**Kick-off memo: small oil-free diaphragm vacuum pump**

Laboratories that run small turbomolecular pumps, load locks and gas analysers need a quiet backing pump that puts no oil into the gas. We will build a mains-powered diaphragm vacuum pump for the bench, about 3,000 a year.

**Performance**
- Gas: dry air or nitrogen, non-corrosive.
- Pumping speed near atmospheric pressure: at least 1 m³/h.
- Ultimate pressure: 2 mbar or lower. The laboratories' exhaust lines stand at up to 1.1 bar absolute.
- Continuous duty at 10 to 40 °C ambient.
- Noise: no more than 45 dB(A) at 1 m.
- Wear parts last 12,000 hours. A technician must be able to renew them without removing the motor or opening the drive.

**Fit**
- Shelf space: 340 mm long, 160 mm wide and 240 mm high, handle and fittings included, hose and cord excluded.
- Mass: no more than 7.5 kg. It is carried in one hand, and the handle must bear three times the pump's weight.
- Inlet for DN 6 hose; outlet thread G1/8, to ISO 228.
- Supply: 230 V, 50 Hz, through a detachable cord with an IEC 60320 C13 connector. Electrical safety to IEC 61010-1.

**Cost**
- Manufacturing cost below 350 euros a pump, with tooling written off over three years' production. Spend on tools only where the volume pays them back.

Processes and suppliers are open. Please come back with a layout, the reasons for it, and a plain verdict on every line above.

# The design

**How many heads, and how they are piped**

Ultimate pressure settles the layout. A diaphragm head can't compress further than its dead volume allows. I estimate 0.8 cm³ dead for a head that sweeps 7.75 cm³, so its ratio is (7.75 + 0.8) / 0.8 = 10.7. Against 1.1 bar, two stages reach 1,100 / 10.7² = 9.6 mbar at best, which misses 2 mbar. Three reach 1,100 / 10.7³ = 0.9 mbar, which leaves something for leakage and valve losses.

Speed comes from the first stage. The diaphragm moves as a cone between radii of 18 and 26.2 mm through a 5 mm stroke: π/3 × 5 × (26.2² + 26.2 × 18 + 18²) = 7,760 mm³. At about 1,425 rpm one head sweeps 0.66 m³/h, too little; two in parallel sweep 1.33 m³/h. So I use four equal heads: two in parallel, then one, then one. Four heads in series would go deeper but fail on speed.

A two-pole motor would allow smaller heads, but 12,000 hours at 1,425 rpm is already a billion flexes. Twice the speed doubles that and adds noise. I take a four-pole capacitor motor of 80 W.

Four heads in a row need 244 mm for their seats alone. With 140 mm of motor and 24 mm of fittings that makes 408 mm, against 340 allowed. I put two heads above the shaft and two below.

**Getting closed rods onto a crank**

One bar above the chamber's pressure loads a rod with 7,760 / 5 × 0.1 = 155 N; at 1.1 bar it is 171 N, and I carry 180 N. A one-piece crankshaft would need split rods. Instead, two steel eccentrics slide onto a straight C45 shaft, each carrying an upper and a lower rod on sealed 6804 ball bearings. The 12 mm bore, offset by the 2.5 mm throw, leaves 1.5 mm of wall in the 20 mm journal, so the shaft can't grow much there.

The two rods on an eccentric sit side by side, 7.5 mm apart. I stagger the upper and lower heads by the same 7.5 mm, so that every rod pulls straight. The eccentrics stand half a turn apart, which cancels the inertia forces; two sintered weights outboard cancel the couple of all that turns and of half of what rises and falls. The other half remains as a small vibration. An M8 nut clamps the whole row against the main bearing.

The crank is built on the bench and slid into the crankcase from the motor end. Its weights sweep 45 mm and the bore is 47 mm; slots above and below let the rods through.

**A diaphragm that must flex a billion times**

The diaphragm is FKM, 1.25 mm thick, with a fabric ply to carry pressure and a PTFE face toward the gas. It rolls on 8 mm radii at the discs and the head cover, so its faces strain about 0.625 / 8.6 = 7%. The crankcase edge has only a 5 mm radius; if the rubber wrapped it fully, strain there would reach 11%. I drew it so to keep the seat wide, but the point stays open: unless the life test clears it before release, this edge must get 8 mm too, on a narrower seat.

A cast clamping disc and a support disc grip the centre. The stud's square neck stops on stainless shims on the rod, so tightening torque doesn't wring the rubber. Shims of 0.1 and 0.05 mm set the top clearance to 0.2 mm, because dead volume is what limits the vacuum. Two shallow channels in each head cover keep the ports open at the top of the stroke.

The rim is squeezed from 1.25 to 1 mm, with the head cover seated metal on metal. Each head has two identical moulded FKM flap valves, whose 2 mm bead is pressed into a 1.55 mm pocket. A small number of repeated parts helps both cost and service.

**Gas passages without pipes**

The aluminium housing covers close the heads and carry the gas in long drilled galleries. Only one outside tube remains, 8 mm PTFE from the upper cover to the lower, between two banjo elbows. All five ports are G1/8 with the same bonded seal: nozzle, two elbows, a plug and the silencer.

**Where tooling pays**

A die-cast crankcase would need a large die, and its seats would still be machined. At 9,000 pumps over three years I prefer extrusion: crankcase, housing covers and motor shell are 6063 sections, sawn and machined. One section with fins and T-slots makes both covers. The end plate is laser-cut from 4.76 mm steel.

The small repeated parts do earn dies: 12,000 rods and 12,000 head covers a year are cast in A380, with draft and stock on the machined seats. Motor flange and end shield are cast too, as their ribs, ears and leg would waste bar. Studs are cold-headed, shims stamped, rubber parts compression-moulded. Side covers, cowl, fan, handle and brackets are injection moulded. Bearings, fasteners, seals, motor set, capacitor, fused inlet and switch are bought.

**Heat and mains**

A fan on the shaft's tail blows along the motor's fins. The stator is shrunk into its aluminium shell, 0.16 mm tight on the nominal sizes. Aluminium outgrows steel by about 0.001 mm per kelvin on 90 mm, so the grip vanishes some 160 K above room temperature, sooner at the loose end of the tolerances. The thermal cut-out in the winding must open well before that; its temperature isn't set yet. Flange and shield stand 2.1 mm clear of the live end windings. The wiring sits behind a flame-retardant side cover, with its own earth screw in the crankcase.

**Building and servicing it**

Rods, eccentrics, bearings, rotor and motor flange go onto the shaft first. The crank slides in, the flange is screwed on and the end plate closes the front. Shell with stator, end shield, fan, rear foot and cowl follow. Then come the diaphragm stacks, each on its shims, the wiring and side covers, the head covers and valves, the housing covers, and last the fittings, brackets, front feet and handle.

For service, a technician undoes a hollow screw and takes off a housing cover. A fork key reaches down the 52 mm head bore onto the support disc's flats, 46 mm apart, and unscrews the stack. Motor and crank stay shut. The price is a special key, shims that must stay with their head, and a handle and two feet that are carried by the covers.

**Check against the memo**

- Dry air and nitrogen: met; the gas touches only aluminium, PTFE, FKM, polyamide, plated brass and the silencer, and no oil.
- Speed, 1 m³/h: 1.33 m³/h swept; delivered flow to be tested.
- Ultimate pressure, 2 mbar: 0.9 mbar without losses, on an estimated dead volume; to be tested.
- Continuous duty at 10 to 40 °C: to be tested at both ends, with the stator's grip as the point to watch. It must first be worked out for the loosest fit at the cut-out's temperature.
- Noise, 45 dB(A): to be tested.
- Life, 12,000 hours: to be tested; the crankcase edge is the weak spot, to be recut if the rubber cracks there.
- Service without opening motor or drive: met for diaphragms and valves, with the fork key, which isn't in the model yet. The bearings lie inside the drive, so they must outlast the 12,000 hours. At 180 N and a rating of 4 kN, the rod bearings' fatigue life is (4,000 / 180)³ million turns, or some 128,000 hours; the life of the grease in all bearings must still be worked out.
- Size, 340 × 160 × 240 mm: met, at 301 mm long, about 144 mm wide over bracket and rocker, and 215 mm high.
- Mass, 7.5 kg: not shown yet; the budget is 6.5 kg, and I expect up to 6.75, but the pieces' weights have to be added up.
- Handle, three times the weight: about 200 N. IEC 61010-1 asks for four times, so handle and brackets must be proved at 6.75 × 9.81 × 4 = 265 N. Each side then takes 132 N at 15.5 mm from the cover, and the bracket bears 6 mm above its screw, so the M5 screw sees about 340 N, or 24 N/mm² on its 14.2 mm², which is little. The grip also stands some 20 mm behind the brackets, and their keys in the slots must bear that moment. The plastic handle and brackets are to be tested.
- DN 6 hose and G1/8 outlet: met; the barbs measure 7.6 mm.
- 230 V and detachable cord: met, with a fused C14 inlet.
- IEC 61010-1: to be tested.
- Cost, 350 euros: not shown, as nothing is costed; parts, labour and tools spread over 9,000 pumps must be added up before any tool is ordered. Extruded large parts, one cover section and repeated heads serve it.

**A handle not yet proved for carrying**

The model that follows loads the handle with 265 N; the memo's 200 N would fall 65 N short of what IEC 61010-1 asks. No pump is released until the plastic parts have held the higher load; if they give way, they need thicker walls, at some cost in weight and moulds.

design.py (build123d, millimetres) builds the pieces and their assembly, and ends with product, the parts list, where each made piece names the folder of its shop programs. Its other words: bodies: what moves as one, the first standing still; joins: how the copies of a body hold; joints: a tree, each at 0 in the pose drawn; after: joints that move first; holds_by: the pair that keeps a setting, or hand, or load; flexible: thin and springy; loops: pins that close a linkage; order: each copy with the way it comes from, and how far; show: about six seconds of the product at work; along: threaded on before the wire is fixed; flexes: a piece that bends as the hinge; limbs: a latch, tab or flap that bends as part of its piece; yearly: how many are made in a year; spec: the ratings, loads, sizes and flows of such a product; harnesses: wires and cables with their ends, holds and runs, cut to length. Part 1 of 2:

FILE: design.py
"""Oil-free diaphragm vacuum pump: four heads in three stages, 1.2 m3/h, 230 V 80 W."""
from math import cos, radians, sin, sqrt, tan

from build123d import *


PRESS, SEAT_FIT, SLIP = 0.04, 0.01, 0.03  # on the diameter; SEAT_FIT: ground seats under the bearings' inner rings
DRAFT, CAST_DRAFT, CORE_DRAFT = 1, 1.5, 3
WALL = 2
CLEAR = {4: 4.5, 5: 5.5, 6: 6.6}
PITCH = {4: 0.7, 5: 0.8, 6: 1, 8: 1.25}
G_D, G_PITCH, G_CORE, G_DEPTH = 9.73, 0.907, 8.8, 9  # ISO 228 G1/8
AXIS_Z = 85

# Crankcase and end plate
CASE_X, CASE_Y, CASE_Z = 40, 66, 53  # half sizes
EAR = 3
WAIST_X, VOID_Z, VOID_W, VOID_H = 30, 33, 44, 11
REGISTER_D, ROD_SLOT = 47, 22  # the finished crank slides in lengthwise with its rods
END_PITCH, END_THREAD = 41, 14
FLANGE_PITCH = 44  # these screws go in past the rotor
PLATE_X, PLATE_WAIST, PLATE_ARC = 32.5, 25.5, 33
SINK_D = 12.6  # ISO 15065, for M6 heads
PLATE_T = 4.76  # stock 3/16 plate
HEAD_Y = 30.9  # middle of each crank
HEAD_BORE, HEAD_DEPTH, SEAT_D = 52, 22, 61
SEAT_FLAT, SEAT_ROLL = 55, 5  # inside this diameter the seat falls away on a radius

# Heads
THROW = 2.5  # stroke 5: the two first-stage heads sweep 15.5 cm3 a turn
PLIES = [("rubber FKM", 0.45), ("fabric", 0.25), ("rubber FKM", 0.4), ("PTFE", 0.15)]  # from the crank side to the gas side
DIAPHRAGM_D, DIAPHRAGM_T, CLAMPED_T = 60.6, sum(t for _, t in PLIES), 1
BEND_IN, BEND_OUT, ROLL = 18, 26.2, 8  # the diaphragm's two bends, and the radius of the metal that it rolls on there
HEAD_D, HEAD_T = 60.8, 9.5
STOP_ANGLES, STOP_D, STOP_POCKET = (0, 150, 210), 9.2, 9.5  # the head cover's lugs fit the crankcase one way round only
DISC_D, DISC_EDGE, DISC_FLAT, DISC_T = 38, 1.4, 16, 3.7
TOP_GAP, ROCK_GAP = 0.2, 0.35
CHANNEL_W, CHANNEL_H, CHANNEL_TO = 3, 0.6, 17.5
NECK, NECK_HOLE, STUD_L, STUD_BLANK, RUN_OUT = 8, 8.2, 11.5, 5.35, 1.5
ANCHOR_D, ANCHOR_FROM, ANCHOR_TO = 13, 1.1, 2.6  # the stud's head, inside the clamping disc
SUPPORT_AF, SUPPORT_T, RECESS_FROM, RECESS_TO, RECESS_H = 46, 7, 7.5, 15, 0.6
SUPPORT_FALL = 4  # the rim falls away, so that the diaphragm stays free under the head cover while the rod rocks
SUPPORT_CORE = [(7.5, 0), (8, 4, 1), (19, 4, 2), (20.5, 0)]
SHIM_D, SHIM_BORE, SHIM_T, FINE_SHIM_T = 28, 6.2, 0.1, 0.05  # they set the top gap to within 0.025
VALVE_D, VALVE_BORE, BEAD_H, VALVE_T, LOBE_D, TONGUE_W = 17.6, 14, 2, 0.8, 6.8, 3
POCKET_D, ISLAND_D, POCKET_H = 18.3, 13.2, 1.55  # the valve's bead is squeezed 22%
LIFT, FLAP_ROOT, FLAP_GAP, FLAP_ROOM, PORT_D, PORT_OFF = 1.25, 5.5, 0.5, 12, 4, 4
SEAT_H = HEAD_T + CLAMPED_T
MID_Z = CASE_Z - HEAD_T - CLAMPED_T / 2
NECK_L = CLAMPED_T + SUPPORT_T
SHIMS_T = 2 * SHIM_T + FINE_SHIM_T
# The chamber follows diaphragm and clamping disc at the top of the stroke
CHAMBER = [(BEND_OUT + 2, 0), (BEND_OUT, 0, ROLL), (DISC_D / 2 + 1.4, THROW - 0.35, 1.5), (DISC_D / 2 + 0.35, THROW + DISC_EDGE + ROCK_GAP - 0.1, 0.5),
           (DISC_FLAT / 2, DISC_T + THROW + TOP_GAP), (0, DISC_T + THROW + TOP_GAP)]

# Drive
ROD_BEARING, MAIN_BEARING, END_BEARING = (20, 23.8, 32, 7), (15, 21.4, 35, 11), (10, 16.4, 30, 9)  # ISO 15: bore, race, outside, width
JOURNAL_FIT, EYE_FIT = 0.005, 0.012  # j5 and M6: they take about 0.01 of the C3 rod bearing's 0.013 to 0.028 of play
EYE_D, EYE_W, STEM_W, BOSS_D, BOSS_FROM, ROD_THREAD, ROD_RELIEF = 39, 6.6, 11, 13, 20.5, 13, 2.3
SPACER_T, END_SPACER_T, THRUST_T = 0.5, 4, 1.5
STAGGER = (ROD_BEARING[3] + SPACER_T) / 2  # upper and lower heads are staggered, so that each stands in line with its rod's bearing
ROD_L = MID_Z - CLAMPED_T / 2 - SUPPORT_T - SHIMS_T
CRANK_D, SHOULDER_D, ROTOR_BORE, FAN_FLAT, COLLAR_D, LEAD_IN = 12, 21, 18, 4, 23.5, 0.3
JOURNAL_L = 2 * ROD_BEARING[3] + SPACER_T + END_SPACER_T
JOURNAL_FROM = -ROD_BEARING[3] - SPACER_T / 2
JOURNAL_TO = JOURNAL_FROM + JOURNAL_L
WEIGHT_R, WEIGHT_HUB, WEIGHT_BORE, WEIGHT_T = 22.5, 11, 12.1, 6.5
CRANK_Y = HEAD_Y + JOURNAL_TO + WEIGHT_T  # the weights' outer faces
KEY_W, KEY_L, KEY_Y, KEY_FLOOR, KEY_ROOF, KEYWAY_W = 4, 20, 38.5, 3.5, 7.8, 4.06  # DIN 6885; the hubs' keyways are D10
FRONT_BEARING_Y = -CRANK_Y - THRUST_T
TIP_Y, TIP_D, TIP_L, RELIEF_D, RELIEF_L = FRONT_BEARING_Y - END_BEARING[3], 8, 6.2, 6.3, 2  # the thread for the crank nut
SHORT_OF = 0.5  # each step of the shaft ends inside its ring, so that the nut clamps them all
CARRIER_D, CARRIER_L, CARRIER_RIM, CARRIER_RIM_T = REGISTER_D + PRESS, 16, 50, 2
FLOAT_D = END_BEARING[2] + SLIP

# Housing covers
COVER_X, COVER_Y, LIP_X, LIP_H = 42, 71, 40.2, 6
SLOT_Z, SLOT_W, SLOT_MOUTH, SLOT_FLOOR, SLOT_ROOF = 8.5, 8.4, 5.6, 35, 39.5  # takes DIN 557 M5 square nuts
COVER_FINS, COVER_BODY = [(0, 22), (7.5, 22), (15, 21.5), (22.5, 20)], 18
BOLT_X, BOLT_Y, BOLT_SEAT, BOLT_THREAD = 28.3, 61, 8.5, 13
PORT_X, PORT_Z, PORT_DEPTH, PORT_FACE = 12, 10.5, 9, 17  # PORT_FACE: the flat for a G1/8 seal, ISO 1179-1
HEAD_PORTS = [(-PORT_X, 0), (PORT_X, 0)]
VALVE_PLACES = [(-PORT_X, -PORT_OFF), (PORT_X, 0)]  # the gas leaves beside each flap, which can't cover that port when open
LONG, SHORT = 103.5, 42
# Galleries as (x, end, depth) and heads as (y, x of the inlet, end toward which the gas leaves)
UPPER = [(-PORT_X, -1, LONG), (PORT_X, -1, LONG)], [(STAGGER - HEAD_Y, -PORT_X, -1), (STAGGER + HEAD_Y, -PORT_X, -1)]
LOWER = [(-PORT_X, -1, SHORT), (PORT_X, -1, LONG), (-PORT_X, 1, SHORT)], [(-STAGGER - HEAD_Y, -PORT_X, -1), (HEAD_Y - STAGGER, PORT_X, 1)]

# Fittings
RING_T, HEX_AF, HEX_H, STUB_L, NOZZLE_L = 1.5, 14, 4, 8, 16.5
RING_D, SEAL_D, SEAL_BORE, SEAL_T = 16, 12.4, 10.7, 1.9  # bonded seal: its lip is squeezed 21% to the steel ring
ELBOW_L, ELBOW_D, ELBOW_FACE, ELBOW_BORE = 17, 18, 15.6, 10.2
SPIGOT_D, SPIGOT_ROOT, SPIGOT_FROM, SPIGOT_RELIEF, SPIGOT_L = 10, 8.6, 9.2, 1.5, 15  # M10 x 1
NIPPLE_D, NIPPLE_TIP, NIPPLE_CONE, NIPPLE_L = 7, 5.8, 3.5, 6.5
HOLLOW_L, HOLLOW_BORE, CROSS_D, HOLLOW_WAIST, WAIST_FROM, WAIST_TO = 27, 4.2, 3, 8.4, 4, 18
TUBE_D, TUBE_BORE, NUT_FROM, NUT_L, NUT_D, NUT_BORE, NUT_LIP = 8, 6, 10, 10.5, 14.5, 8.2, 1.5
NUT_THREAD_L = SPIGOT_L - NUT_FROM + 1  # a turn is left for tightening further
TUBE_FROM = SPIGOT_L + 0.3
TUBE_L = 2 * (CASE_Z + PORT_Z - TUBE_FROM)

# Motor
FLANGE_T, WEB_T, SHELL_L, SHIELD_T, SPIGOT_H = 13, 4, 71, 13, 3
SHELL_Y = CASE_Y + FLANGE_T
SHIELD_Y = SHELL_Y + SHELL_L
SHELL_R, FIN_R, FINS = 49, 61, 36
STATOR_D, SHELL_BORE, SHELL_STEP = 90, 89.84, 88.7  # the stator is shrunk in against the step
RIM_R = 43.2  # flange and shield stand 2 clear of the live end windings (IEC 61010-1)
MOUTH_FIT = 0.04  # the spigots are larger than the empty shell's mouths, which the stator opens a little
TIE_R, TIE_ANGLES = 55, (35, 145, 235, 305)
TIE_EAR, TIE_EAR_W, TIE_CHEEK, TIE_POCKET = 6, 13, 12, 8  # each ear has two cheeks, and lies on the ends of two fins
LUG_ANGLES, LUG_W, LUG_BRIDGE, LUG_POCKET, LUG_SCREW = (90, 210, 330), 12, 4.5, (8.5, 6.5), 5
HUB_H, MAIN_FLOOR, TAIL_FLOOR = 7, -4, 10
LEG_W, LEG_T, SOLE_W, SOLE_L, LEG_HOLE = 19, 4.5, 14, 14, 9
COWL_R, COWL_BAND, COWL_L, COWL_END_R = 62.5, 33.5, 56, 42.5
GRILLE_R, GRILLE_PITCH, GRILLE_HOLE = 36, 8, 6
FAN_Y, FAN_R, FAN_DISC, FAN_HUB, FAN_L = SHIELD_Y + 17, 55, 42, 8, 10
CLIP_Y, CLIP_D, CLIP_W, TAIL_Y = FAN_Y + FAN_L + 0.1, 9.6, 1.1, FAN_Y + FAN_L + 3  # DIN 471 groove
BLADES, BLADE_FROM, BLADE_H = 9, 18, 22
LEAD_X, GROMMET_HOLE, STACK_L, WINDING_L, ROTOR_D, AIR_GAP = 36, 8, 44, 74, 49.4, 0.3
WINDING_Y = SHELL_Y + (SHELL_L - WINDING_L) / 2
STACK_Y = SHELL_Y + (SHELL_L - STACK_L) / 2
MAIN_Y = CASE_Y + MAIN_FLOOR
SLEEVE_D, SLEEVE_L = 20, MAIN_Y - CRANK_Y
# Shaft steps as (diameter, from)
STEPS = [(END_BEARING[0] + SEAT_FIT, TIP_Y + SHORT_OF), (CRANK_D - SLIP, FRONT_BEARING_Y + SHORT_OF), (MAIN_BEARING[0] + SEAT_FIT, MAIN_Y + SHORT_OF),
         (SHOULDER_D, MAIN_Y + MAIN_BEARING[3]), (ROTOR_BORE + PRESS, STACK_Y), (ROTOR_BORE - 1.4, STACK_Y + STACK_L), (END_BEARING[0] + SEAT_FIT, SHIELD_Y)]
SHAFT = [(d, start, end) for (d, start), (_, end) in zip(STEPS, [*STEPS[1:], (0, TAIL_Y)])]

# Side covers
SIDE_R, SIDE_END, SIDE_SCREW_Y, CREASE_Y = 61.5, 78.6, 73.5, -40
NOSE = (-62, 51), (-51, 58)  # (y, x) on the crown
PAD_ANGLE, PAD_R, PAD_Y, LABEL_L, LABEL_W, LABEL_TIP, LABEL_T = 27, 62.3, 19.5, 108, 28, 10, 0.25
PAD = Plane(origin=(PAD_R * cos(radians(PAD_ANGLE)), PAD_Y, PAD_R * sin(radians(PAD_ANGLE))), x_dir=(0, 1, 0),
            z_dir=(cos(radians(PAD_ANGLE)), 0, sin(radians(PAD_ANGLE))))
PANEL_X, PANEL_Y, PANEL_Z, PANEL_L, PANEL_W = 72, 28, -13, 68, 36
INLET_Y, INLET_CUT, SWITCH_Y, SWITCH_CUT = 41, (31.2, 27.7), 9, (12.9, 19.2)  # IEC 60320 C14 inlet and rocker
INLET_DEEP, SWITCH_DEEP = 17, 14
EARTH_AT, CAPACITOR_AT, TIE_AT = (60, -14), (0, 14), (44, 6)  # (y, z) on the crankcase

# Brackets, feet and handle
BRACKET_L, BRACKET_W, BRACKET_H, BRACKET_T, TOE_H, HEEL_R, GUSSET = 24.5, 23, 23, 4.5, 7.5, 5, 2.5
FOOT_X, FOOT_Y, FOOT_D, FOOT_H = 57.5, -59, 16, 9
BRACKET_Z = AXIS_Z - FOOT_H
BRACKET_SCREW = BRACKET_Z - CASE_Z - SLOT_Z
HANDLE_Y, HANDLE_H, KNEE_H, GRIP_Z, POST_W, POST_L, HANDLE_EDGE = 36, 54, 16, 45, 16.5, 24, 1.2
FRONT_LEAN, BACK_LEAN = 35, 33

UP = (Align.CENTER, Align.CENTER, Align.MIN)
DOWN = (Align.CENTER, Align.CENTER, Align.MAX)
CUT = Mode.SUBTRACT
FLIP = Rot(0, 180, 0)


def polar(r, angle):
    return r * cos(radians(angle)), r * sin(radians(angle))


def radial(angle, r, z):
    """The plane that faces outward at an angle about z."""
    return Plane(origin=(*polar(r, angle), z), x_dir=(0, 0, 1), z_dir=(*polar(1, angle), 0))


def outline(points, mode=Mode.ADD):
    """A polygon in the open sketch; a third number rounds that corner."""
    with BuildSketch() as s:
        with BuildLine():
            Polyline([p[:2] for p in points], close=True)
        make_face()
        for p in points:
            if len(p) > 2 and p[2]:
                fillet(s.vertices().sort_by_distance((*p[:2], 0))[0], p[2])
    face = s.face()
    add(face if face.normal_at().Z > 0 else -face, mode=mode)


def turned(points, mode=Mode.ADD):
    """An (r, z) outline, revolved about z in the open part."""
    with BuildSketch(Plane.XZ) as s:
        outline(points)
    revolve(s.sketch, Axis.Z, mode=mode)


def revolved(points):
    with BuildPart() as p:
        turned(points)
    return p.part


def drilled(d, depth, thread=0, thread_depth=0):
    """The room of a blind hole below z = 0, with its 140 degree point and its thread."""
    with BuildPart() as p:
        turned([(0, 0), (d / 2, 0), (d / 2, -depth), (0, -depth - d / 2 * tan(radians(20)))])
        if thread:
            Cylinder(thread / 2, thread_depth, align=DOWN)
    return p.part


def tapped(d, depth):
    return drilled(d - PITCH[d], depth + 2 * PITCH[d], d, depth)


def case_section(stock=0):
    top, floor, roof = CASE_Z + stock, VOID_Z - VOID_H / 2, VOID_Z + VOID_H / 2
    with BuildSketch() as s:
        outline([(ROD_SLOT / 2, 0), (WAIST_X, 0), (WAIST_X, VOID_Z, 3), (CASE_X - WALL, VOID_Z + 8, 2), (CASE_X - WALL, CASE_Z - EAR),
                 (CASE_X, CASE_Z - EAR), (CASE_X, top), (0, top), (0, roof), (VOID_W / 2, roof, 3), (VOID_W / 2, floor, 3), (ROD_SLOT / 2, floor, 3)])
        mirror(about=Plane.YZ)
        mirror(about=Plane.XZ)
        Circle(REGISTER_D / 2 - stock, mode=CUT)
    return s.sketch


def head_places(heads):
    return [Pos(0, y) * Rot(0, 0, 180 * (inlet > 0)) for y, inlet, _ in heads]


def stop_places():
    return [Pos(*polar(SEAT_D / 2, a)) for a in STOP_ANGLES]


def make_crankcase():
    edge = SEAT_FLAT / 2 - SEAT_ROLL
    seat = revolved([(0, 0), (SEAT_D / 2, 0), (SEAT_D / 2, -SEAT_H), (edge, -SEAT_H, SEAT_ROLL), (edge, -HEAD_DEPTH), (0, -HEAD_DEPTH)])
    with BuildPart() as p:
        extrude(Plane.XZ * case_section(), CASE_Y, both=True)
        for a, (_, heads) in (0, UPPER), (180, LOWER):
            with Locations(Rot(0, a, 0) * Pos(0, 0, CASE_Z)):
                with Locations(*head_places(heads)):
                    Hole(HEAD_BORE / 2, HEAD_DEPTH)
                    add(seat, mode=CUT)
                    with Locations(*stop_places()):
                        Hole(STOP_POCKET / 2, HEAD_T)
                with GridLocations(2 * BOLT_X, BOLT_Y, 2, 3):
                    add(tapped(5, BOLT_THREAD), mode=CUT)
        with Locations(Plane.XZ.offset(CASE_Y)):
            Hole(CARRIER_RIM / 2 + 0.1, CARRIER_RIM_T)
        for a, pitch in (90, END_PITCH), (-90, FLANGE_PITCH):
            with Locations(Rot(a, 0, 0) * Pos(0, 0, CASE_Y)), GridLocations(pitch, pitch, 2, 2):
                add(tapped(6, END_THREAD), mode=CUT)
        with BuildSketch(Plane.YZ.offset(-WAIST_X)):
            with Locations(EARTH_AT, CAPACITOR_AT):
                Circle(2)
        extrude(amount=WAIST_X, mode=CUT)
    return p.part


def waist(gap=0):
    """The notch in each side of the end plate, which a side cover's lip fills."""
    x, z = PLATE_X + gap, CASE_Z - EAR - gap
    with BuildSketch() as s:
        with BuildLine():
            Polyline((x, -PLATE_ARC), (x, -z), (CASE_X, -z), (CASE_X, z), (x, z), (x, PLATE_ARC))
            ThreePointArc((x, PLATE_ARC), (PLATE_WAIST + gap, 0), (x, -PLATE_ARC))
        make_face()
    return s.sketch


def make_end_plate():
    with BuildPart() as p:
        with BuildSketch():
            Rectangle(2 * CASE_X, 2 * CASE_Z - 0.6)
            with PolarLocations(0, 2):
                add(waist(), mode=CUT)
        extrude(amount=PLATE_T)
        with Locations((0, 0, PLATE_T)), GridLocations(END_PITCH, END_PITCH, 2, 2):
            CounterSinkHole(CLEAR[6] / 2, SINK_D / 2, counter_sink_angle=90)
    return p.part


def cover_section(stock=0):
    with BuildSketch() as s:
        outline([(0, 0), (LIP_X, 0), (LIP_X, -LIP_H, 0.5), (COVER_X, -LIP_H, 0.5), (COVER_X, 14.5, 0.5), (SLOT_FLOOR, 14.5, 0.5),
                 (34.6, 17, 0.6), (33, 17, 0.6), (33, BOLT_SEAT, 0.4), (23.5, BOLT_SEAT, 0.4), (23.5, COVER_BODY), (0, COVER_BODY)])
        for x, top in COVER_FINS:
            outline([(x - 1, COVER_BODY), (x + 1, COVER_BODY), (x + 0.7, top, 0.6), (x - 0.7, top, 0.6)])
        with Locations((COVER_FINS[1][0], 0)):  # the groove over each port is shallower, so that its seal lies on metal all round
            Rectangle(COVER_FINS[2][0] - COVER_FINS[1][0], PORT_Z + PORT_FACE / 2, align=Align.MIN)
        with Locations(((SLOT_FLOOR + SLOT_ROOF) / 2, SLOT_Z)):
            RectangleRounded(SLOT_ROOF - SLOT_FLOOR, SLOT_W, 0.2, mode=CUT)
        with Locations((COVER_X, SLOT_Z)):
            Rectangle(8, SLOT_MOUTH, mode=CUT)
        with Locations((COVER_X + 0.4, 1.5), (COVER_X + 0.8, -3.5)):  # side grooves
            Circle(1.2, mode=CUT)
        if stock:
            Rectangle(2 * (CASE_X - WALL), 2 * stock)
        mirror(about=Plane.YZ)
    return s.sketch


def housing_cover(galleries, heads):
    with BuildPart() as p:
        extrude(Plane.XZ * cover_section(), COVER_Y, both=True)
        with GridLocations(2 * BOLT_X, BOLT_Y, 2, 3):
            Hole(CLEAR[5] / 2)
        for x, end, depth in galleries:
            with Locations(Pos(x, end * COVER_Y, PORT_Z) * Rot(-90 * end, 0, 0)):
                add(drilled(G_CORE, depth, G_D, G_DEPTH), mode=CUT)
        for y, inlet, end in heads:
            with Locations(*[Pos(x, y + end * PORT_OFF) * FLIP for x, _ in HEAD_PORTS]):
                add(drilled(PORT_D, PORT_DEPTH), mode=CUT)
            with Locations((-inlet, y)):  # room for the outlet flap
                Cylinder(FLAP_ROOM / 2, VALVE_T + LIFT - POCKET_H, align=UP, mode=CUT)
    return p.part


def make_upper_cover():
    return housing_cover(*UPPER)


def make_lower_cover():
    return housing_cover(*LOWER)


def chamber(rise=0):
    return revolved([(0, -2), (CHAMBER[0][0], -2), *[(r, z + rise, *bend) for r, z, *bend in CHAMBER]])


def gas_channels():
    """They keep both ports open past the clamping disc at the top of the stroke."""
    with BuildPart() as p:
        with BuildSketch(), GridLocations(PORT_X + CHANNEL_TO, 0, 2, 1):
            SlotCenterToCenter(CHANNEL_TO - PORT_X, CHANNEL_W)
        extrude(amount=HEAD_T, taper=CORE_DRAFT)
        add(chamber(CHANNEL_H), mode=Mode.INTERSECT)
    return p.part


def make_head_cover(stock=0):
    """Inlet on -x, outlet on +x. The housing cover clamps its three lugs to the crankcase, metal on metal."""
    top = HEAD_T + stock
    with BuildPart() as p:
        turned([(0, -stock), (0, top), (23, top), (23.5, 5, 1), (26.5, 5, 1), (27, top), (HEAD_D / 2 - 0.25, top), (HEAD_D / 2, -stock)])
        with Locations((0, 0, -stock)), Locations(*stop_places()):
            Cone(STOP_D / 2, STOP_D / 2 - 0.25, top + stock, align=UP)
        add(chamber(-stock), mode=CUT)
        add(gas_channels(), mode=CUT)
        if not stock:
            with Locations((*VALVE_PLACES[1], HEAD_T)):
                Hole(POCKET_D / 2, POCKET_H)
            with Locations((*VALVE_PLACES[0], HEAD_T - POCKET_H)):
                add(ring(ISLAND_D, POCKET_D, POCKET_H), mode=CUT)
            with BuildSketch(Plane(origin=(*VALVE_PLACES[0], HEAD_T))):  # the inlet flap's room is dead space, and fits it closely
                Circle(LOBE_D / 2 + FLAP_GAP)
                with Locations((-FLAP_ROOT / 2, 0)):
                    SlotCenterToCenter(FLAP_ROOT - 3, TONGUE_W + 2 * FLAP_GAP)
            extrude(amount=-VALVE_T - LIFT, mode=CUT)
            with BuildSketch(Plane(origin=(*VALVE_PLACES[0], HEAD_T))):
                Rectangle(VALVE_BORE / 2, TONGUE_W + 2 * FLAP_GAP, align=(Align.MAX, Align.CENTER))
            extrude(amount=-POCKET_H, mode=CUT)
            with Locations(*HEAD_PORTS):
                Hole(PORT_D / 2)
    return p.part


def make_valve():
    """The bead seals round the port; the flap lies flush with the face that is toward its seat."""
    with BuildPart() as p:
        with BuildSketch() as s:
            Circle(LOBE_D / 2)
            Rectangle((VALVE_BORE + VALVE_D) / 4, TONGUE_W, align=(Align.MIN, Align.CENTER))
            fillet(s.vertices().filter_by_position(Axis.X, 1, LOBE_D / 2), 1)
        extrude(amount=VALVE_T)
        turned([(d / 2, z, 0.6) for d, z in ((VALVE_BORE, 0), (VALVE_D, 0), (VALVE_D, BEAD_H), (VALVE_BORE, BEAD_H))])
    return p.part


def make_diaphragm():
    """A laminate whose fabric carries the pressure. Its web rolls 17 degrees each way, with 7% strain at its faces."""
    line = [(0, THROW), (BEND_IN, THROW, ROLL), (BEND_OUT, 0, ROLL), (DIAPHRAGM_D / 2, 0)]
    with BuildPart() as p:
        turned([(r, z + side * DIAPHRAGM_T / 2, *bend) for side in (1, -1) for r, z, *bend in line[::side]])
        with BuildSketch():
            RectangleRounded(NECK, NECK, 1)
        extrude(amount=2 * THROW, mode=CUT)
    return p.part


def make_stud():
    """Tightened to 5 Nm until its square neck stops on the shims: torque and preload stay in the steel."""
    tip, r = -NECK_L - STUD_L, STUD_BLANK / 2
    with BuildPart() as p:
        turned([(0, ANCHOR_TO), (ANCHOR_D / 2, ANCHOR_TO), (ANCHOR_D / 2, ANCHOR_FROM), (r + 1, ANCHOR_FROM), (r + 1, -NECK_L), (r, -NECK_L, 0.3),
                (r, -NECK_L - RUN_OUT), (3, -NECK_L - RUN_OUT), (3, tip), (0, tip)])
        with BuildSketch(Plane.XY.offset(-NECK_L)):
            RectangleRounded(NECK, NECK, 1)
        extrude(amount=NECK_L + ANCHOR_FROM)
    return p.part


def disc_outline():
    """The underside rises to the rim on a radius, so that the diaphragm meets no edge."""
    r, bend = DISC_D / 2, BEND_IN - 0.3
    return [(0, 0), (bend, 0, ROLL), (r, (r - bend) * THROW / (BEND_OUT - BEND_IN)), (r - 0.05, DISC_EDGE, 0.4), (DISC_FLAT / 2, DISC_T), (0, DISC_T)]


def make_clamping_disc():
    """Cast round the stud's head, with a closed skin toward the gas."""
    with BuildPart() as p:
        turned(disc_outline())
        add(make_stud(), mode=CUT)
    return p.part


def make_support_disc():
    """Only the lands on both sides of the recess squeeze the rubber, with about 1 kN.
    The diaphragm key is a fork that comes from above: the diaphragm's rim folds up between its two blades (46 apart, 1.5 x 14),
    which pass down inside the head bore onto the flats."""
    floor = SUPPORT_T - RECESS_H
    with BuildPart() as p:
        with BuildSketch() as s:
            RegularPolygon(SUPPORT_AF / 2, 10, major_radius=False)
            fillet(s.vertices(), 3)
        extrude(amount=SUPPORT_T, taper=CORE_DRAFT)
        turned([(0, 0), (25, 0), (25, SUPPORT_T - SUPPORT_FALL), (BEND_IN, SUPPORT_T, ROLL), (0, SUPPORT_T)], Mode.INTERSECT)  # the diaphragm rolls on this slope
        turned(SUPPORT_CORE, CUT)
        turned([(RECESS_FROM, SUPPORT_T), (RECESS_FROM + 1, floor), (RECESS_TO - 1, floor), (RECESS_TO, SUPPORT_T)], CUT)
        with BuildSketch():
            RectangleRounded(NECK_HOLE, NECK_HOLE, 1)
            with PolarLocations((RECESS_FROM + RECESS_TO) / 2, 2):  # they vent the recess to the crankcase
                Circle(1.2)
        extrude(amount=SUPPORT_T, taper=-CORE_DRAFT, mode=CUT)
    return p.part


def ring(bore, outside, thick):
    with BuildPart() as p:
        Cylinder(outside / 2, thick, align=UP)
        Hole(bore / 2)
    return p.part


def make_shim():
    return ring(SHIM_BORE, SHIM_D, SHIM_T)


def make_fine_shim():
    return ring(SHIM_BORE, SHIM_D, FINE_SHIM_T)


def make_rod(stock=0):
    """The stud's axis lies in the plane of the bearing's balls."""
    with BuildPart() as p:
        with BuildSketch() as s:
            Circle(EYE_D / 2)
            Rectangle(STEM_W, BOSS_FROM + 3, align=(Align.CENTER, Align.MIN))
            fillet(s.vertices().filter_by_position(Axis.Y, 1, BOSS_FROM), 2)
        extrude(amount=EYE_W / 2, taper=2 * CAST_DRAFT)
        with BuildSketch():
            Circle((ROD_BEARING[2] - EYE_FIT) / 2 - 1.5 * stock)
        extrude(amount=EYE_W / 2, taper=-2 * CORE_DRAFT if stock else 0, mode=CUT)
        mirror(about=Plane.XY)
        with Locations(radial(90, 0, 0)):
            add(revolved([(0, BOSS_FROM - 0.5), (BOSS_D / 2, BOSS_FROM), (BOSS_D / 2, ROD_L + stock), (0, ROD_L + 1.6 * stock)]))
        if not stock:
            with Locations(radial(90, ROD_L, 0)):
                add(tapped(6, ROD_THREAD), mode=CUT)
                add(drilled(SHIM_BORE, ROD_RELIEF), mode=CUT)  # clears the run-out of the stud's thread
    return p.part


def keyed_bore(d):
    with BuildSketch() as s:
        Circle(d / 2)
        Rectangle(KEY_ROOF, KEYWAY_W, align=(Align.MIN, Align.CENTER))
    return s.sketch


def make_eccentric():
    """The two stand collar to collar, half a turn apart."""
    r = (ROD_BEARING[0] + JOURNAL_FIT) / 2
    with BuildPart() as p:
        turned([(0, JOURNAL_TO), (r - 0.3, JOURNAL_TO), (r, JOURNAL_TO - 0.3), (r, JOURNAL_FROM), (COLLAR_D / 2, JOURNAL_FROM), (COLLAR_D / 2, -HEAD_Y), (0, -HEAD_Y)])
        with BuildSketch(), Locations((-THROW, 0)):
            add(keyed_bore(CRANK_D))
        extrude(amount=HEAD_Y, both=True, mode=CUT)
        with Locations((-THROW, 0, -HEAD_Y)):
            Cone(CRANK_D / 2 + LEAD_IN, 0, CRANK_D / 2 + LEAD_IN, align=UP, mode=CUT)
    return p.part


def weight_section():
    with BuildSketch() as s:
        Circle(WEIGHT_R)
        Rectangle(WEIGHT_R, 2 * WEIGHT_R + 2, align=(Align.MIN, Align.CENTER), mode=CUT)
        Circle(WEIGHT_HUB)
        fillet([v for v in s.vertices() if abs(v.X) < 1], 2)
        add(keyed_bore(WEIGHT_BORE), mode=CUT)
    return s.sketch


def make_balance_weight():
    """Stands outboard, opposite the throw. The pair cancels the couple of all that turns and of half of what rises and falls."""
    with BuildPart() as p:
        extrude(weight_section(), WEIGHT_T)
    return p.part


def make_sleeve():
    """Spaces the crank from the main bearing, which puts each rod under its head."""
    return ring(WEIGHT_BORE, SLEEVE_D, SLEEVE_L)


def make_shaft():
    seat, tip = SHAFT[0][1], TIP_Y - TIP_L
    with BuildPart() as p:
        for d, start, end in SHAFT:
            with Locations((0, 0, start)):
                Cylinder(d / 2, end - start, align=UP)
        chamfer([f.outer_wire().edge() for f in p.faces().filter_by(GeomType.PLANE)], 0.5)
        turned([(0, seat), (RELIEF_D / 2, seat), (RELIEF_D / 2, seat - RELIEF_L), (TIP_D / 2, seat - RELIEF_L), (TIP_D / 2, tip + 0.6), (TIP_D / 2 - 0.8, tip), (0, tip)])
        with BuildSketch(radial(90, KEY_FLOOR, -KEY_Y), radial(270, KEY_FLOOR, KEY_Y)):
            SlotOverall(KEY_L, KEY_W)
        extrude(amount=KEY_W, mode=CUT)
        with Locations((0, FAN_FLAT, FAN_Y)):
            Box(CRANK_D, 2, TAIL_Y - FAN_Y, align=(Align.CENTER, Align.MIN, Align.MIN), mode=CUT)
        with Locations((0, 0, CLIP_Y)):
            add(ring(CLIP_D, CRANK_D, CLIP_W), mode=CUT)
    return p.part


def make_bearing_carrier():
    """Pressed into the crank bore up to its rim; the front bearing floats in it."""
    with BuildPart() as p:
        Cylinder(CARRIER_D / 2, CARRIER_L, align=DOWN)
        Cylinder(CARRIER_RIM / 2, CARRIER_RIM_T, align=DOWN)
        Hole(FLOAT_D / 2)
        chamfer(p.edges().group_by(Axis.Z)[0], 0.5)
    return p.part


def shell_section(stock=0):
    with BuildSketch() as s:
        Circle(SHELL_R)
        for angle in range(0, 360, 360 // FINS):
            tip = min(FIN_R, CASE_Z / max(abs(sin(radians(angle))), 0.1))  # the fins end level with the crankcase
            with Locations(Rot(0, 0, angle)):
                outline([(SHELL_R - 1, -1.2), (tip, -0.75, 0.6), (tip, 0.75, 0.6), (SHELL_R - 1, 1.2)])
        Circle(SHELL_STEP / 2 - stock, mode=CUT)
    return s.sketch


def make_motor_shell():
    r, step = SHELL_BORE / 2, STACK_Y - SHELL_Y
    with BuildPart() as p:
        extrude(shell_section(), SHELL_L)
        turned([(0, step), (r, step), (r, SHELL_L - 0.6), (r + 0.3, SHELL_L), (0, SHELL_L)], CUT)
    return p.part


def make_motor_flange(stock=0):
    """With stock: the casting, whose faces to be turned lean by as much again."""
    edge, seat, spigot = SIDE_R - WALL, MAIN_BEARING[2] / 2 - stock, (SHELL_STEP + MOUTH_FIT) / 2 + stock
    register, top, end, lean = (REGISTER_D - SLIP) / 2 + stock, FLANGE_T + stock, FLANGE_T + SPIGOT_H, stock
    with BuildPart() as p:
        with BuildSketch(Plane.XY.offset(-stock)):
            Circle(edge)
            Rectangle(2 * edge, 2 * CASE_Z - 0.6, mode=Mode.INTERSECT)
        extrude(amount=WEB_T + stock, taper=CAST_DRAFT)
        with BuildSketch(Plane.XY.offset(WEB_T)), Locations(*[Rot(0, 0, a) * Pos(edge - 0.3, 0) for a in (*TIE_ANGLES, 0, 180)]):
            RectangleRounded(20, 8.2, 2, align=(Align.MAX, Align.CENTER))
        extrude(amount=top - WEB_T, taper=CAST_DRAFT)
        turned([(0, -HUB_H), (register, -HUB_H), (register + lean / 2, -stock, 1.5 * stock), (SHELL_R + 1, -stock), (SHELL_R + 1, WEB_T),
                (SHELL_R - 1, WEB_T, 1), (SHELL_R - 1.3, top), (spigot + lean / 2, top, 1.5 * stock), (spigot, end), (0, end)])
        turned([(0, -HUB_H), (14.3, -HUB_H), (14.5, MAIN_FLOOR + stock), (seat - lean, MAIN_FLOOR + stock, 1.5 * stock), (seat, HUB_H), (21, HUB_H),
                (21.3, WEB_T, 1), (RIM_R - 0.5, WEB_T, 0.6), (RIM_R, end), (0, end)], CUT)
        if not stock:
            with Locations((0, 0, WEB_T)), GridLocations(FLANGE_PITCH, FLANGE_PITCH, 2, 2):
                CounterSinkHole(CLEAR[6] / 2, SINK_D / 2, counter_sink_angle=90)
            with Locations(*[polar(TIE_R, a) for a in TIE_ANGLES]):
                Hole(2)
            with Locations((LEAD_X, 0)):
                Hole(GROMMET_HOLE / 2)
            with Locations(*[radial(a, edge, SIDE_SCREW_Y - CASE_Y) for a in (0, 180)]):
                add(tapped(4, 8), mode=CUT)
    return p.part


def make_end_shield(stock=0):
    """With stock: the casting, whose faces to be turned lean by as much again."""
    face, lug, lean = Plane.XY.offset(-stock), COWL_R - WALL, stock
    seat, spigot = END_BEARING[2] / 2 - stock, (SHELL_BORE + MOUTH_FIT) / 2 + stock
    with BuildPart() as p:
        with BuildSketch(face):
            Circle(SHELL_R - 1)
            with PolarLocations(lug, len(LUG_ANGLES), LUG_ANGLES[0]):
                Rectangle(40, LUG_W)
            Circle(lug, mode=Mode.INTERSECT)
        extrude(amount=SHIELD_T + stock, taper=CAST_DRAFT)
        for wide, long, high in (LEG_W, BRACKET_Z, LEG_T), (SOLE_W, BRACKET_T + 0.4, SOLE_L):  # the leg and its sole
            with BuildSketch(face), Locations((0, -BRACKET_Z - 0.2)):
                RectangleRounded(wide, long, 1.5, align=(Align.CENTER, Align.MIN))
            extrude(amount=high + stock, taper=CAST_DRAFT)
        with BuildSketch(face), Locations(*[Rot(0, 0, a) * Pos(TIE_R + 4.3, 0) for a in TIE_ANGLES]):
            RectangleRounded(15.5, TIE_EAR_W, 3, align=(Align.MAX, Align.CENTER))
        extrude(amount=TIE_CHEEK + stock, taper=CAST_DRAFT)
        with BuildSketch(Plane.XY.offset(TIE_EAR)), Locations(*[Rot(0, 0, a) * Pos(SHELL_R - 1.5, 0) for a in TIE_ANGLES]):
            RectangleRounded(20, TIE_POCKET, 2, align=(Align.MIN, Align.CENTER))
        extrude(amount=SHIELD_T, taper=-CAST_DRAFT, mode=CUT)
        turned([(0, 1), (SHELL_R - 2, 1), (SHELL_R - 2, -stock), (spigot + lean / 2, -stock, 1.5 * stock), (spigot, -SPIGOT_H), (0, -SPIGOT_H)])
        turned([(0, -SPIGOT_H), (RIM_R, -SPIGOT_H), (RIM_R - 0.6, TAIL_FLOOR, 1.5), (19.5, TAIL_FLOOR, 1.5), (19, 0), (seat, 0),
                (seat - lean, TAIL_FLOOR - stock, 1.5 * stock), (8, TAIL_FLOOR - stock), (7.8, SHIELD_T), (0, SHIELD_T)], CUT)
        with BuildSketch(face), PolarLocations(lug - LUG_BRIDGE, len(LUG_ANGLES), LUG_ANGLES[0]):
            RectangleRounded(*LUG_POCKET, 1.2, align=(Align.MAX, Align.CENTER))
        extrude(amount=TAIL_FLOOR + stock, taper=CORE_DRAFT, mode=CUT)
        if not stock:
            with Locations(*[polar(TIE_R, a) for a in TIE_ANGLES]):
                Hole(CLEAR[4] / 2)
            with Locations(*[radial(a, lug, LUG_SCREW) for a in LUG_ANGLES]):
                Hole(2, LUG_BRIDGE + 2)
            with Locations(radial(270, BRACKET_Z, LEG_HOLE)):
                Hole(CLEAR[6] / 2, BRACKET_T + 2)
    return p.part


def make_fan():
    with BuildPart() as p:
        turned([(0, 0), (FAN_DISC, 0), (FAN_DISC, WALL), (FAN_HUB, WALL, 1), (FAN_HUB - 0.4, FAN_L), (0, FAN_L)])
        with BuildSketch(), PolarLocations(BLADE_FROM, BLADES):
            Rectangle(FAN_R - BLADE_FROM, WALL, align=(Align.MIN, Align.CENTER))
        extrude(amount=BLADE_H, taper=DRAFT)
        turned([(FAN_R, BLADE_H - 9), (FAN_R, BLADE_H), (FAN_R - 8, BLADE_H)], CUT)
        with BuildSketch():
            Circle(END_BEARING[0] / 2 - 0.04)
            with Locations((0, FAN_FLAT)):
                Rectangle(10, 2, align=(Align.CENTER, Align.MIN), mode=CUT)
        extrude(amount=FAN_L, mode=CUT)
        with Locations((0, 0, FAN_L)):
            Cone(5.2, 5.3, 3.5, align=DOWN, mode=CUT)
    return p.part


def cowl_outline(inset=0):
    r = COWL_R - inset
    return [(0, 0), (r, 0), (r - COWL_BAND * tan(radians(CAST_DRAFT)), COWL_BAND - 0.4 * inset, 8 - inset),
            (COWL_END_R - 0.4 * inset, COWL_L - inset, 8 - inset), (0, COWL_L - inset)]


def make_fan_cowl(holes=True):
    with BuildPart() as p:
        turned(cowl_outline())
        turned(cowl_outline(WALL), CUT)
        with BuildSketch(Plane.XY.offset(COWL_L)):
            with Locations(*[at for at in GridLocations(GRILLE_PITCH, GRILLE_PITCH, 9, 9).local_locations if at.position.length < GRILLE_R]):
                Rectangle(GRILLE_HOLE, GRILLE_HOLE)
        extrude(amount=-WALL, mode=CUT)
        with BuildSketch(), Locations((0, -COWL_R)):  # notch for the shield's leg
            Rectangle(LEG_W + 2, 12)
        extrude(amount=LEG_T + 0.5, taper=CORE_DRAFT, mode=CUT)
        if holes:
            with Locations(*[radial(a, COWL_R, LUG_SCREW) for a in LUG_ANGLES]):
                Hole(CLEAR[4] / 2, 2 * WALL)
    return p.part


def label_outline(margin=0):
    with BuildSketch() as s:
        Rectangle(LABEL_L + 2 * margin, LABEL_W + 2 * margin)
        chamfer(s.vertices(), LABEL_TIP + margin / 2)
    return s.sketch


def bulge(inset, panel):
    """The swell of a side cover, or with an inset the room under it."""
    r, chord = SIDE_R - inset, CASE_X - 1 - inset
    half = sqrt(r * r - chord * chord)
    with BuildPart() as p:
        for y, crown in (1.5 * inset - COVER_Y, CASE_X - 0.5), *[(y, x - 1.2 * inset) for y, x in NOSE], (CREASE_Y, r):
            with BuildSketch(Plane.XZ.offset(-y)) as s:
                with BuildLine():
                    ThreePointArc((chord, -half), (crown, 0), (chord, half))
                    Line((chord, half), (chord, -half))
                make_face()
        loft()
        extrude(s.sketch, SIDE_END + 30 - CREASE_Y, dir=(0, 1, 0))
        for depth in 0, 5:
            with BuildSketch(PAD.offset(-inset - depth)):
                add(label_outline(1 + depth - inset / 2))
        loft()
        if panel:
            with BuildSketch(Plane.YZ.offset(CASE_X + 5)), Locations((PANEL_Y, PANEL_Z)):
                RectangleRounded(PANEL_L + 3 - 2 * inset, PANEL_W + 3 - 2 * inset, 5 - inset)
            extrude(amount=PANEL_X - inset - CASE_X - 5, taper=CORE_DRAFT)
    return p.part


def make_side_cover(panel=False):
    with BuildPart() as p:
        with Locations((CASE_X, -COVER_Y, 0)):  # its long edges lie under the housing covers' lips
            Box(WALL, 2 * COVER_Y, 2 * (CASE_Z - EAR - 0.5), align=(Align.MAX, Align.MIN, Align.CENTER))
        add(bulge(0, panel))
        add(bulge(WALL, panel), mode=CUT)
        extrude(Plane.XZ.offset(COVER_Y) * waist(0.5), 2.8, dir=(0, 1, 0))
        with BuildSketch():  # draft on the lip and on the motor end
            outline([(20, 0.3 - COVER_Y), (CASE_X - WALL, -COVER_Y), (80, -COVER_Y), (80, SIDE_END - 0.7), (CASE_X - WALL, SIDE_END),
                     (CASE_X - WALL, 2.8 - COVER_Y), (20, 2.5 - COVER_Y)])
        extrude(amount=CASE_Z, both=True, mode=Mode.INTERSECT)
        with BuildSketch(Plane.YZ.offset(CASE_X)):
            with Locations((SIDE_SCREW_Y, 0)):
                Circle(CLEAR[4] / 2)
            for y, size in [(INLET_Y, INLET_CUT), (SWITCH_Y, SWITCH_CUT)] if panel else []:
                with Locations((y, PANEL_Z)):
                    Rectangle(*size)
        extrude(amount=PANEL_X, mode=CUT)
    return p.part


def make_mains_cover():
    with BuildPart() as p:
        add(make_side_cover(panel=True).mirror(Plane.YZ))
    return p.part


def make_rating_plate():
    with BuildPart() as p:
        with BuildSketch() as s:
            add(label_outline())
            fillet(s.vertices(), 2)
        extrude(amount=LABEL_T)
    return p.part


def handle_profile():
    rise, y = HANDLE_H - KNEE_H, POST_L / 2
    with BuildSketch() as s:
        outline([(0.3 - y, 0), (y - 0.3, 0), (y, KNEE_H, 4), (y + rise * tan(radians(BACK_LEAN)), HANDLE_H, 5),
                 (rise * tan(radians(FRONT_LEAN)) - y, HANDLE_H, 12), (-y, KNEE_H, 4)])
    return s.sketch


def handle_pockets():
    """The screw pockets, open to the top."""
    with BuildPart() as p:
        for z, wide, back in (KNEE_H - 1, 12, 9), (HANDLE_H + 1, 13.4, 13):
            with BuildSketch(Plane.XY.offset(z)), Locations((FOOT_X, back)):
                Rectangle(wide, 30, align=(Align.CENTER, Align.MAX))
        loft()
        with Locations((FOOT_X, 0, BRACKET_T)):
            Cone(5.3, 5.5, KNEE_H - BRACKET_T, align=UP)
        mirror(about=Plane.YZ)
    return p.part


def make_handle():
    with BuildPart() as p:
        with BuildSketch(), Locations((FOOT_X, 0)):
            Rectangle(POST_W - 0.5, 100)
        extrude(amount=HANDLE_H + 1, taper=-0.8)
        extrude(Plane.YZ * handle_profile(), 2 * FOOT_X, mode=Mode.INTERSECT)
        fillet([e for f in p.faces() if abs(f.normal_at().X) > 0.9 for e in f.edges() if e.center().Z > 1], HANDLE_EDGE)
        with BuildSketch(Plane.YZ) as grip:
            add(handle_profile())
            with Locations((POST_L / 2 + 1, GRIP_Z)):
                Rectangle(40, 40, align=Align.MIN, mode=Mode.INTERSECT)
            fillet(grip.vertices().group_by(Axis.Y)[0], 2)
            fillet(grip.vertices().group_by(Axis.X)[0].sort_by(Axis.Y)[-1], 6)
        extrude(amount=FOOT_X)
        # Cored from below for an even wall: (x, y, wide, long, up to)
        for x, y, wide, long, top in [(FOOT_X, -8.8, 12, 2.2, 12), (FOOT_X, 8.8, 12, 2.2, 13), (FOOT_X, 23, 12.5, 17, HANDLE_H - 3.5),
                                      *[(8 + 16 * k, 22.5, 15, 14.5, HANDLE_H - 3) for k in range(3)]]:
            with BuildSketch(), Locations((x, y)):
                RectangleRounded(wide, long, 1)
            extrude(amount=top, taper=0.6, mode=CUT)
        with Locations((FOOT_X, 0)):
            Hole(CLEAR[6] / 2, KNEE_H)
        mirror(about=Plane.YZ)
        add(handle_pockets(), mode=CUT)
    return p.part


def bracket_pocket():
    with BuildPart() as p:
        with BuildSketch(Plane.XY.offset(BRACKET_H)), Locations((BRACKET_T - 0.1, 0)):
            RectangleRounded(BRACKET_L - BRACKET_T - GUSSET, BRACKET_W - 2 * GUSSET, 1, align=(Align.MIN, Align.CENTER))
        extrude(amount=BRACKET_T - BRACKET_H, taper=0.55)
    return p.part


def make_bracket():
    hole = FOOT_X - COVER_X
    with BuildPart() as p:
        with BuildSketch():
            RectangleRounded(2 * BRACKET_L, BRACKET_W, 3.5)
        extrude(amount=BRACKET_H, taper=0.6)
        with BuildSketch(Plane.XZ):
            outline([(0, 0, HEEL_R), (BRACKET_L + 1, 0), (BRACKET_L + 1, TOE_H), (20, TOE_H, 1.5), (5, BRACKET_H, 1.5), (0, BRACKET_H)])
        extrude(amount=BRACKET_W, both=True, mode=Mode.INTERSECT)
        add(bracket_pocket(), mode=CUT)
        with BuildSketch(Plane.XY.offset(BRACKET_T)), Locations((hole + 1.5, 0)), GridLocations(0, 12.5, 1, 2):
            Rectangle(11, 2.3)  # cheeks that keep an M6 nut from turning
        extrude(amount=2.8, taper=DRAFT)
        with Locations((0, 0, BRACKET_SCREW)), GridLocations(0, 16, 1, 2):  # keys in the T-slot's mouth
            Box(2, 4, SLOT_MOUTH - 0.3, align=(Align.MAX, Align.CENTER, Align.CENTER))
        with Locations((hole, 0)):
            Hole(CLEAR[6] / 2)
        with Locations(radial(0, 0, BRACKET_SCREW)):
            Hole(CLEAR[5] / 2, BRACKET_T + 1)
    return p.part


def make_foot():
    stem = CLEAR[6] / 2
    with BuildPart() as p:  # pulled through its hole by the tail until the barb snaps out
        turned([(0, -FOOT_H), (FOOT_D / 2 - 0.7, -FOOT_H, 2), (FOOT_D / 2, 0), (stem, 0), (stem, BRACKET_T), (stem + 0.8, BRACKET_T),
                (stem + 0.8, BRACKET_T + 1), (2.8, BRACKET_T + 3.5), (2.7, 13.5, 0.5), (0, 13.5)])
    return p.part


def hex_head():
    """A chamfered hexagon on z = 0 in the open part."""
    with BuildSketch() as s:
        RegularPolygon(HEX_AF / 2, 6, major_radius=False)
    extrude(s.sketch, HEX_H)
    turned([(HEX_AF / 2 - 0.2, HEX_H), (HEX_AF / 2 + 1.8, HEX_H - 1), (HEX_AF / 2 + 1.8, HEX_H)], CUT)


def make_nozzle():
    with BuildPart() as p:  # G1/8 to DN 6 hose
        hex_head()
        turned([(0, -STUB_L), (G_D / 2 - 0.7, -STUB_L), (G_D / 2, 0.7 - STUB_L), (G_D / 2, HEX_H), (3.2, HEX_H + 1.5), (3.2, 7.5), (3.8, 7.7),
                (3.2, 11.8), (3.8, 12), (3, NOZZLE_L), (0, NOZZLE_L)])
        turned([(0, -STUB_L), (2.5, -STUB_L), (PORT_D / 2, HEX_H), (PORT_D / 2 + 0.12, NOZZLE_L), (0, NOZZLE_L)], CUT)
    return p.part


def spigot_outline():
    """As (along, radius) from the tip: the cone that flares the tube, the thread and its relief."""
    end, relief = SPIGOT_L + NIPPLE_L, SPIGOT_FROM + SPIGOT_RELIEF
    return [(end, NIPPLE_TIP / 2), (end - NIPPLE_CONE, NIPPLE_D / 2), (SPIGOT_L, NIPPLE_D / 2), (SPIGOT_L, SPIGOT_D / 2 - 0.5), (SPIGOT_L - 0.5, SPIGOT_D / 2),
            (relief, SPIGOT_D / 2), (relief, SPIGOT_ROOT / 2), (SPIGOT_FROM, SPIGOT_ROOT / 2)]


def make_elbow(stock=0):
    """All metal between its two seals, so that the hollow screw keeps its 6 Nm. With stock: the casting."""
    z, end, neck, face = ELBOW_L / 2, SPIGOT_L + NIPPLE_L + stock, SPIGOT_D / 2 + 0.5, ELBOW_FACE / 2 - stock / 3
    rough = [(end, NIPPLE_D / 2), (SPIGOT_L + 2 * stock, NIPPLE_D / 2 + stock), (SPIGOT_L + stock, neck)]
    with BuildPart() as p:
        turned([(0, -z - stock), (face, -z - stock), (ELBOW_D / 2 - 0.2, 3 - z, 4), (ELBOW_D / 2, 0), (ELBOW_D / 2 - 0.2, z - 3, 4), (face, z + stock), (0, z + stock)])
        with BuildSketch():
            outline([(0, 0), (end + stock / 2, 0), *(rough if stock else [*spigot_outline(), (SPIGOT_FROM, neck)]), (0, neck)])
        revolve(axis=Axis.X)
        if stock:
            turned([(0, -z - stock), (ELBOW_BORE / 2 - 0.3, -z - stock), (ELBOW_BORE / 2 - 0.8, 0), (ELBOW_BORE / 2 - 0.3, z + stock), (0, z + stock)], CUT)
        else:
            Hole(ELBOW_BORE / 2)
            with Locations(Rot(0, 90, 0)):
                Cylinder(PORT_D / 2, end, align=UP, mode=CUT)
    return p.part


def make_hollow_screw():
    r, waist_r, cross = G_D / 2, HOLLOW_WAIST / 2, RING_T + ELBOW_L / 2
    with BuildPart() as p:
        hex_head()
        turned([(0, 0), (r, 0), (r, -WAIST_FROM), (waist_r, -WAIST_FROM), (waist_r, -WAIST_TO), (r, -WAIST_TO), (r, 0.7 - HOLLOW_L),
                (r - 0.7, -HOLLOW_L), (0, -HOLLOW_L)])
        with Locations(Pos(0, 0, -HOLLOW_L) * FLIP):
            add(drilled(HOLLOW_BORE, HOLLOW_L - cross + 3), mode=CUT)
        with Locations(radial(90, 0, -cross)):
            Hole(CROSS_D / 2)
    return p.part


def make_tube_nut():
    """It slides on the tube; its cone wedges the flared end onto the elbow's cone."""
    with BuildPart() as p:
        Cone(NUT_D / 2, NUT_D / 2 - 0.2, NUT_L, align=UP)
        with PolarLocations(NUT_D / 2 - 0.6, 6):
            Cone(1.5, 1.3, NUT_L, align=UP)
        turned([(0, 0), (SPIGOT_D / 2, 0), (SPIGOT_D / 2, NUT_THREAD_L), (NUT_BORE / 2, NUT_L - NUT_LIP), (NUT_BORE / 2, NUT_L), (0, NUT_L)], CUT)
    return p.part


def make_transfer_tube():
    """Its ends are flared on a warm mandrel once both nuts are on; each nut's edge then presses a groove into the flare."""
    bore = NIPPLE_D - 2 * PRESS
    outside, straight = sqrt(bore ** 2 + TUBE_D ** 2 - TUBE_BORE ** 2), SPIGOT_L + NIPPLE_L - NIPPLE_CONE - TUBE_FROM
    flare, pinch = straight + NIPPLE_CONE * (bore - TUBE_BORE) / (NIPPLE_D - NIPPLE_TIP), NUT_FROM + NUT_L - NUT_LIP - TUBE_FROM
    end = [(TUBE_BORE, flare), (bore, straight), (bore, 0), (outside, 0), (outside, straight), (NUT_BORE + 2 * PRESS, pinch), (TUBE_D, flare)]
    return revolved([*[(d / 2, z) for d, z in end], *[(d / 2, TUBE_L - z) for d, z in end[::-1]]])


# Bought parts

def screw(d, length, head=(), key=0):
    """A shank below z = 0 under a turned head, with a hexagon socket or else a cross recess."""
    top = head[-1][1] if head else 0
    with BuildPart() as p:
        turned([(0, -length), (0.38 * d, -length), (d / 2, 0.12 * d - length), (d / 2, head[0][1] if head else 0),
                *[at for at in head if at[0] > d / 2], (0, top)])
        if key:
            with BuildSketch(Plane.XY.offset(top)):
                RegularPolygon(key / 2, 6, major_radius=False)
            extrude(amount=-0.7 * key, mode=CUT)
        for plane in [] if key else [Plane.XZ, Plane.YZ]:
            with BuildSketch(plane):
                outline([(-d / 2, top), (-d / 6, top - d / 2), (d / 6, top - d / 2), (d / 2, top)])
            extrude(amount=d / 10, both=True, mode=CUT)
    return p.part


def cap_screw(d, length):
    r = 0.75 * d + 0.5
    return screw(d, length, [(r, 0), (r, 0.9 * d), (0.9 * r, d)], d - 1)


def pan_screw(d, length, across, high):
    return screw(d, length, [(across / 2, 0), (across / 2, 0.45 * high), (0.3 * across, high)])


def nut(d, across, high, sides, collar=0):
    with BuildPart() as p:
        with BuildSketch():
            RegularPolygon(across / 2, sides, major_radius=False, rotation=45 if sides == 4 else 0)
        extrude(amount=high)
        if collar:
            turned([(0, high), (0.47 * across, high), (0.4 * across, high + collar), (0, high + collar)])
        Hole(d / 2)
    return p.part

def bearing(bore, race, outside, width):
    return ring(bore, race, width), ring(race + 0.1, outside, width)


def make_key():
    with BuildPart() as p:
        with BuildSketch():
            SlotOverall(KEY_L, KEY_W)
        extrude(amount=KEY_W)
    return p.part


def make_stator():
    stack, winding = STACK_L / 2, WINDING_L / 2
    half = [(STATOR_D / 2, stack), (41, stack), (41, winding, 3), (28, winding, 4), (28, stack), (ROTOR_D / 2 + AIR_GAP, stack)]
    with BuildPart() as p:
        turned([(r, side * z, *bend) for side in (1, -1) for r, z, *bend in half[::side]])
    return p.part


def make_rotor():
    half = [(ROTOR_D / 2, STACK_L / 2), (24, 28), (16, 28), (16, STACK_L / 2), (ROTOR_BORE / 2, STACK_L / 2)]
    return revolved([(r, side * z) for side in (1, -1) for r, z in half[::side]])


def make_circlip():
    with BuildPart() as p:
        with BuildSketch():
            Circle(6.5)
            with Locations((0, 6.4)), GridLocations(4.4, 0, 2, 1):
                Circle(1.6)
                Circle(0.75, mode=CUT)
            Circle(CLIP_D / 2, mode=CUT)
            Rectangle(1.5, 10, align=(Align.CENTER, Align.MIN), mode=CUT)
        extrude(amount=1)
    return p.part


def make_silencer():  # on the G1/8 outlet under the motor
    return revolved([(3, -STUB_L), (G_D / 2, -STUB_L), (G_D / 2, 0), (7, 0), (7, 24, 2), (0, 24), (0, 21), (3, 21)])


def make_grommet():
    r = GROMMET_HOLE / 2
    return revolved([(3, -1.5), (5.3, -1.5), (5.3, 0), (r, 0), (r, WEB_T), (5.3, WEB_T), (5.3, WEB_T + 1.5), (3, WEB_T + 1.5)])


def panel_unit(cut, deep, well):
    """A snap-in body behind z = 0, with its bezel, its two catches and a well."""
    with BuildPart() as p:
        Box(cut[0] - 0.2, cut[1] - 0.2, deep, align=DOWN)
        Box(cut[0] + 3.5, cut[1] + 3.5, 2, align=UP)
        with BuildSketch(Plane.XZ):
            outline([(-cut[0] / 2 - 0.4, -WALL), (0, -deep), (cut[0] / 2 + 0.4, -WALL)])
        extrude(amount=3, both=True)
        with Locations((0, 0, 2)):
            Box(*well, align=DOWN, mode=CUT)
    return p.part


def make_mains_inlet():
    with BuildPart() as p:
        add(panel_unit(INLET_CUT, INLET_DEEP, (16.5, 24.5, 17)))
        with Locations((2, -7, -15), (2, 7, -15), (-2, 0, -15)):
            Box(4, 2, 15, align=UP)
    return p.part
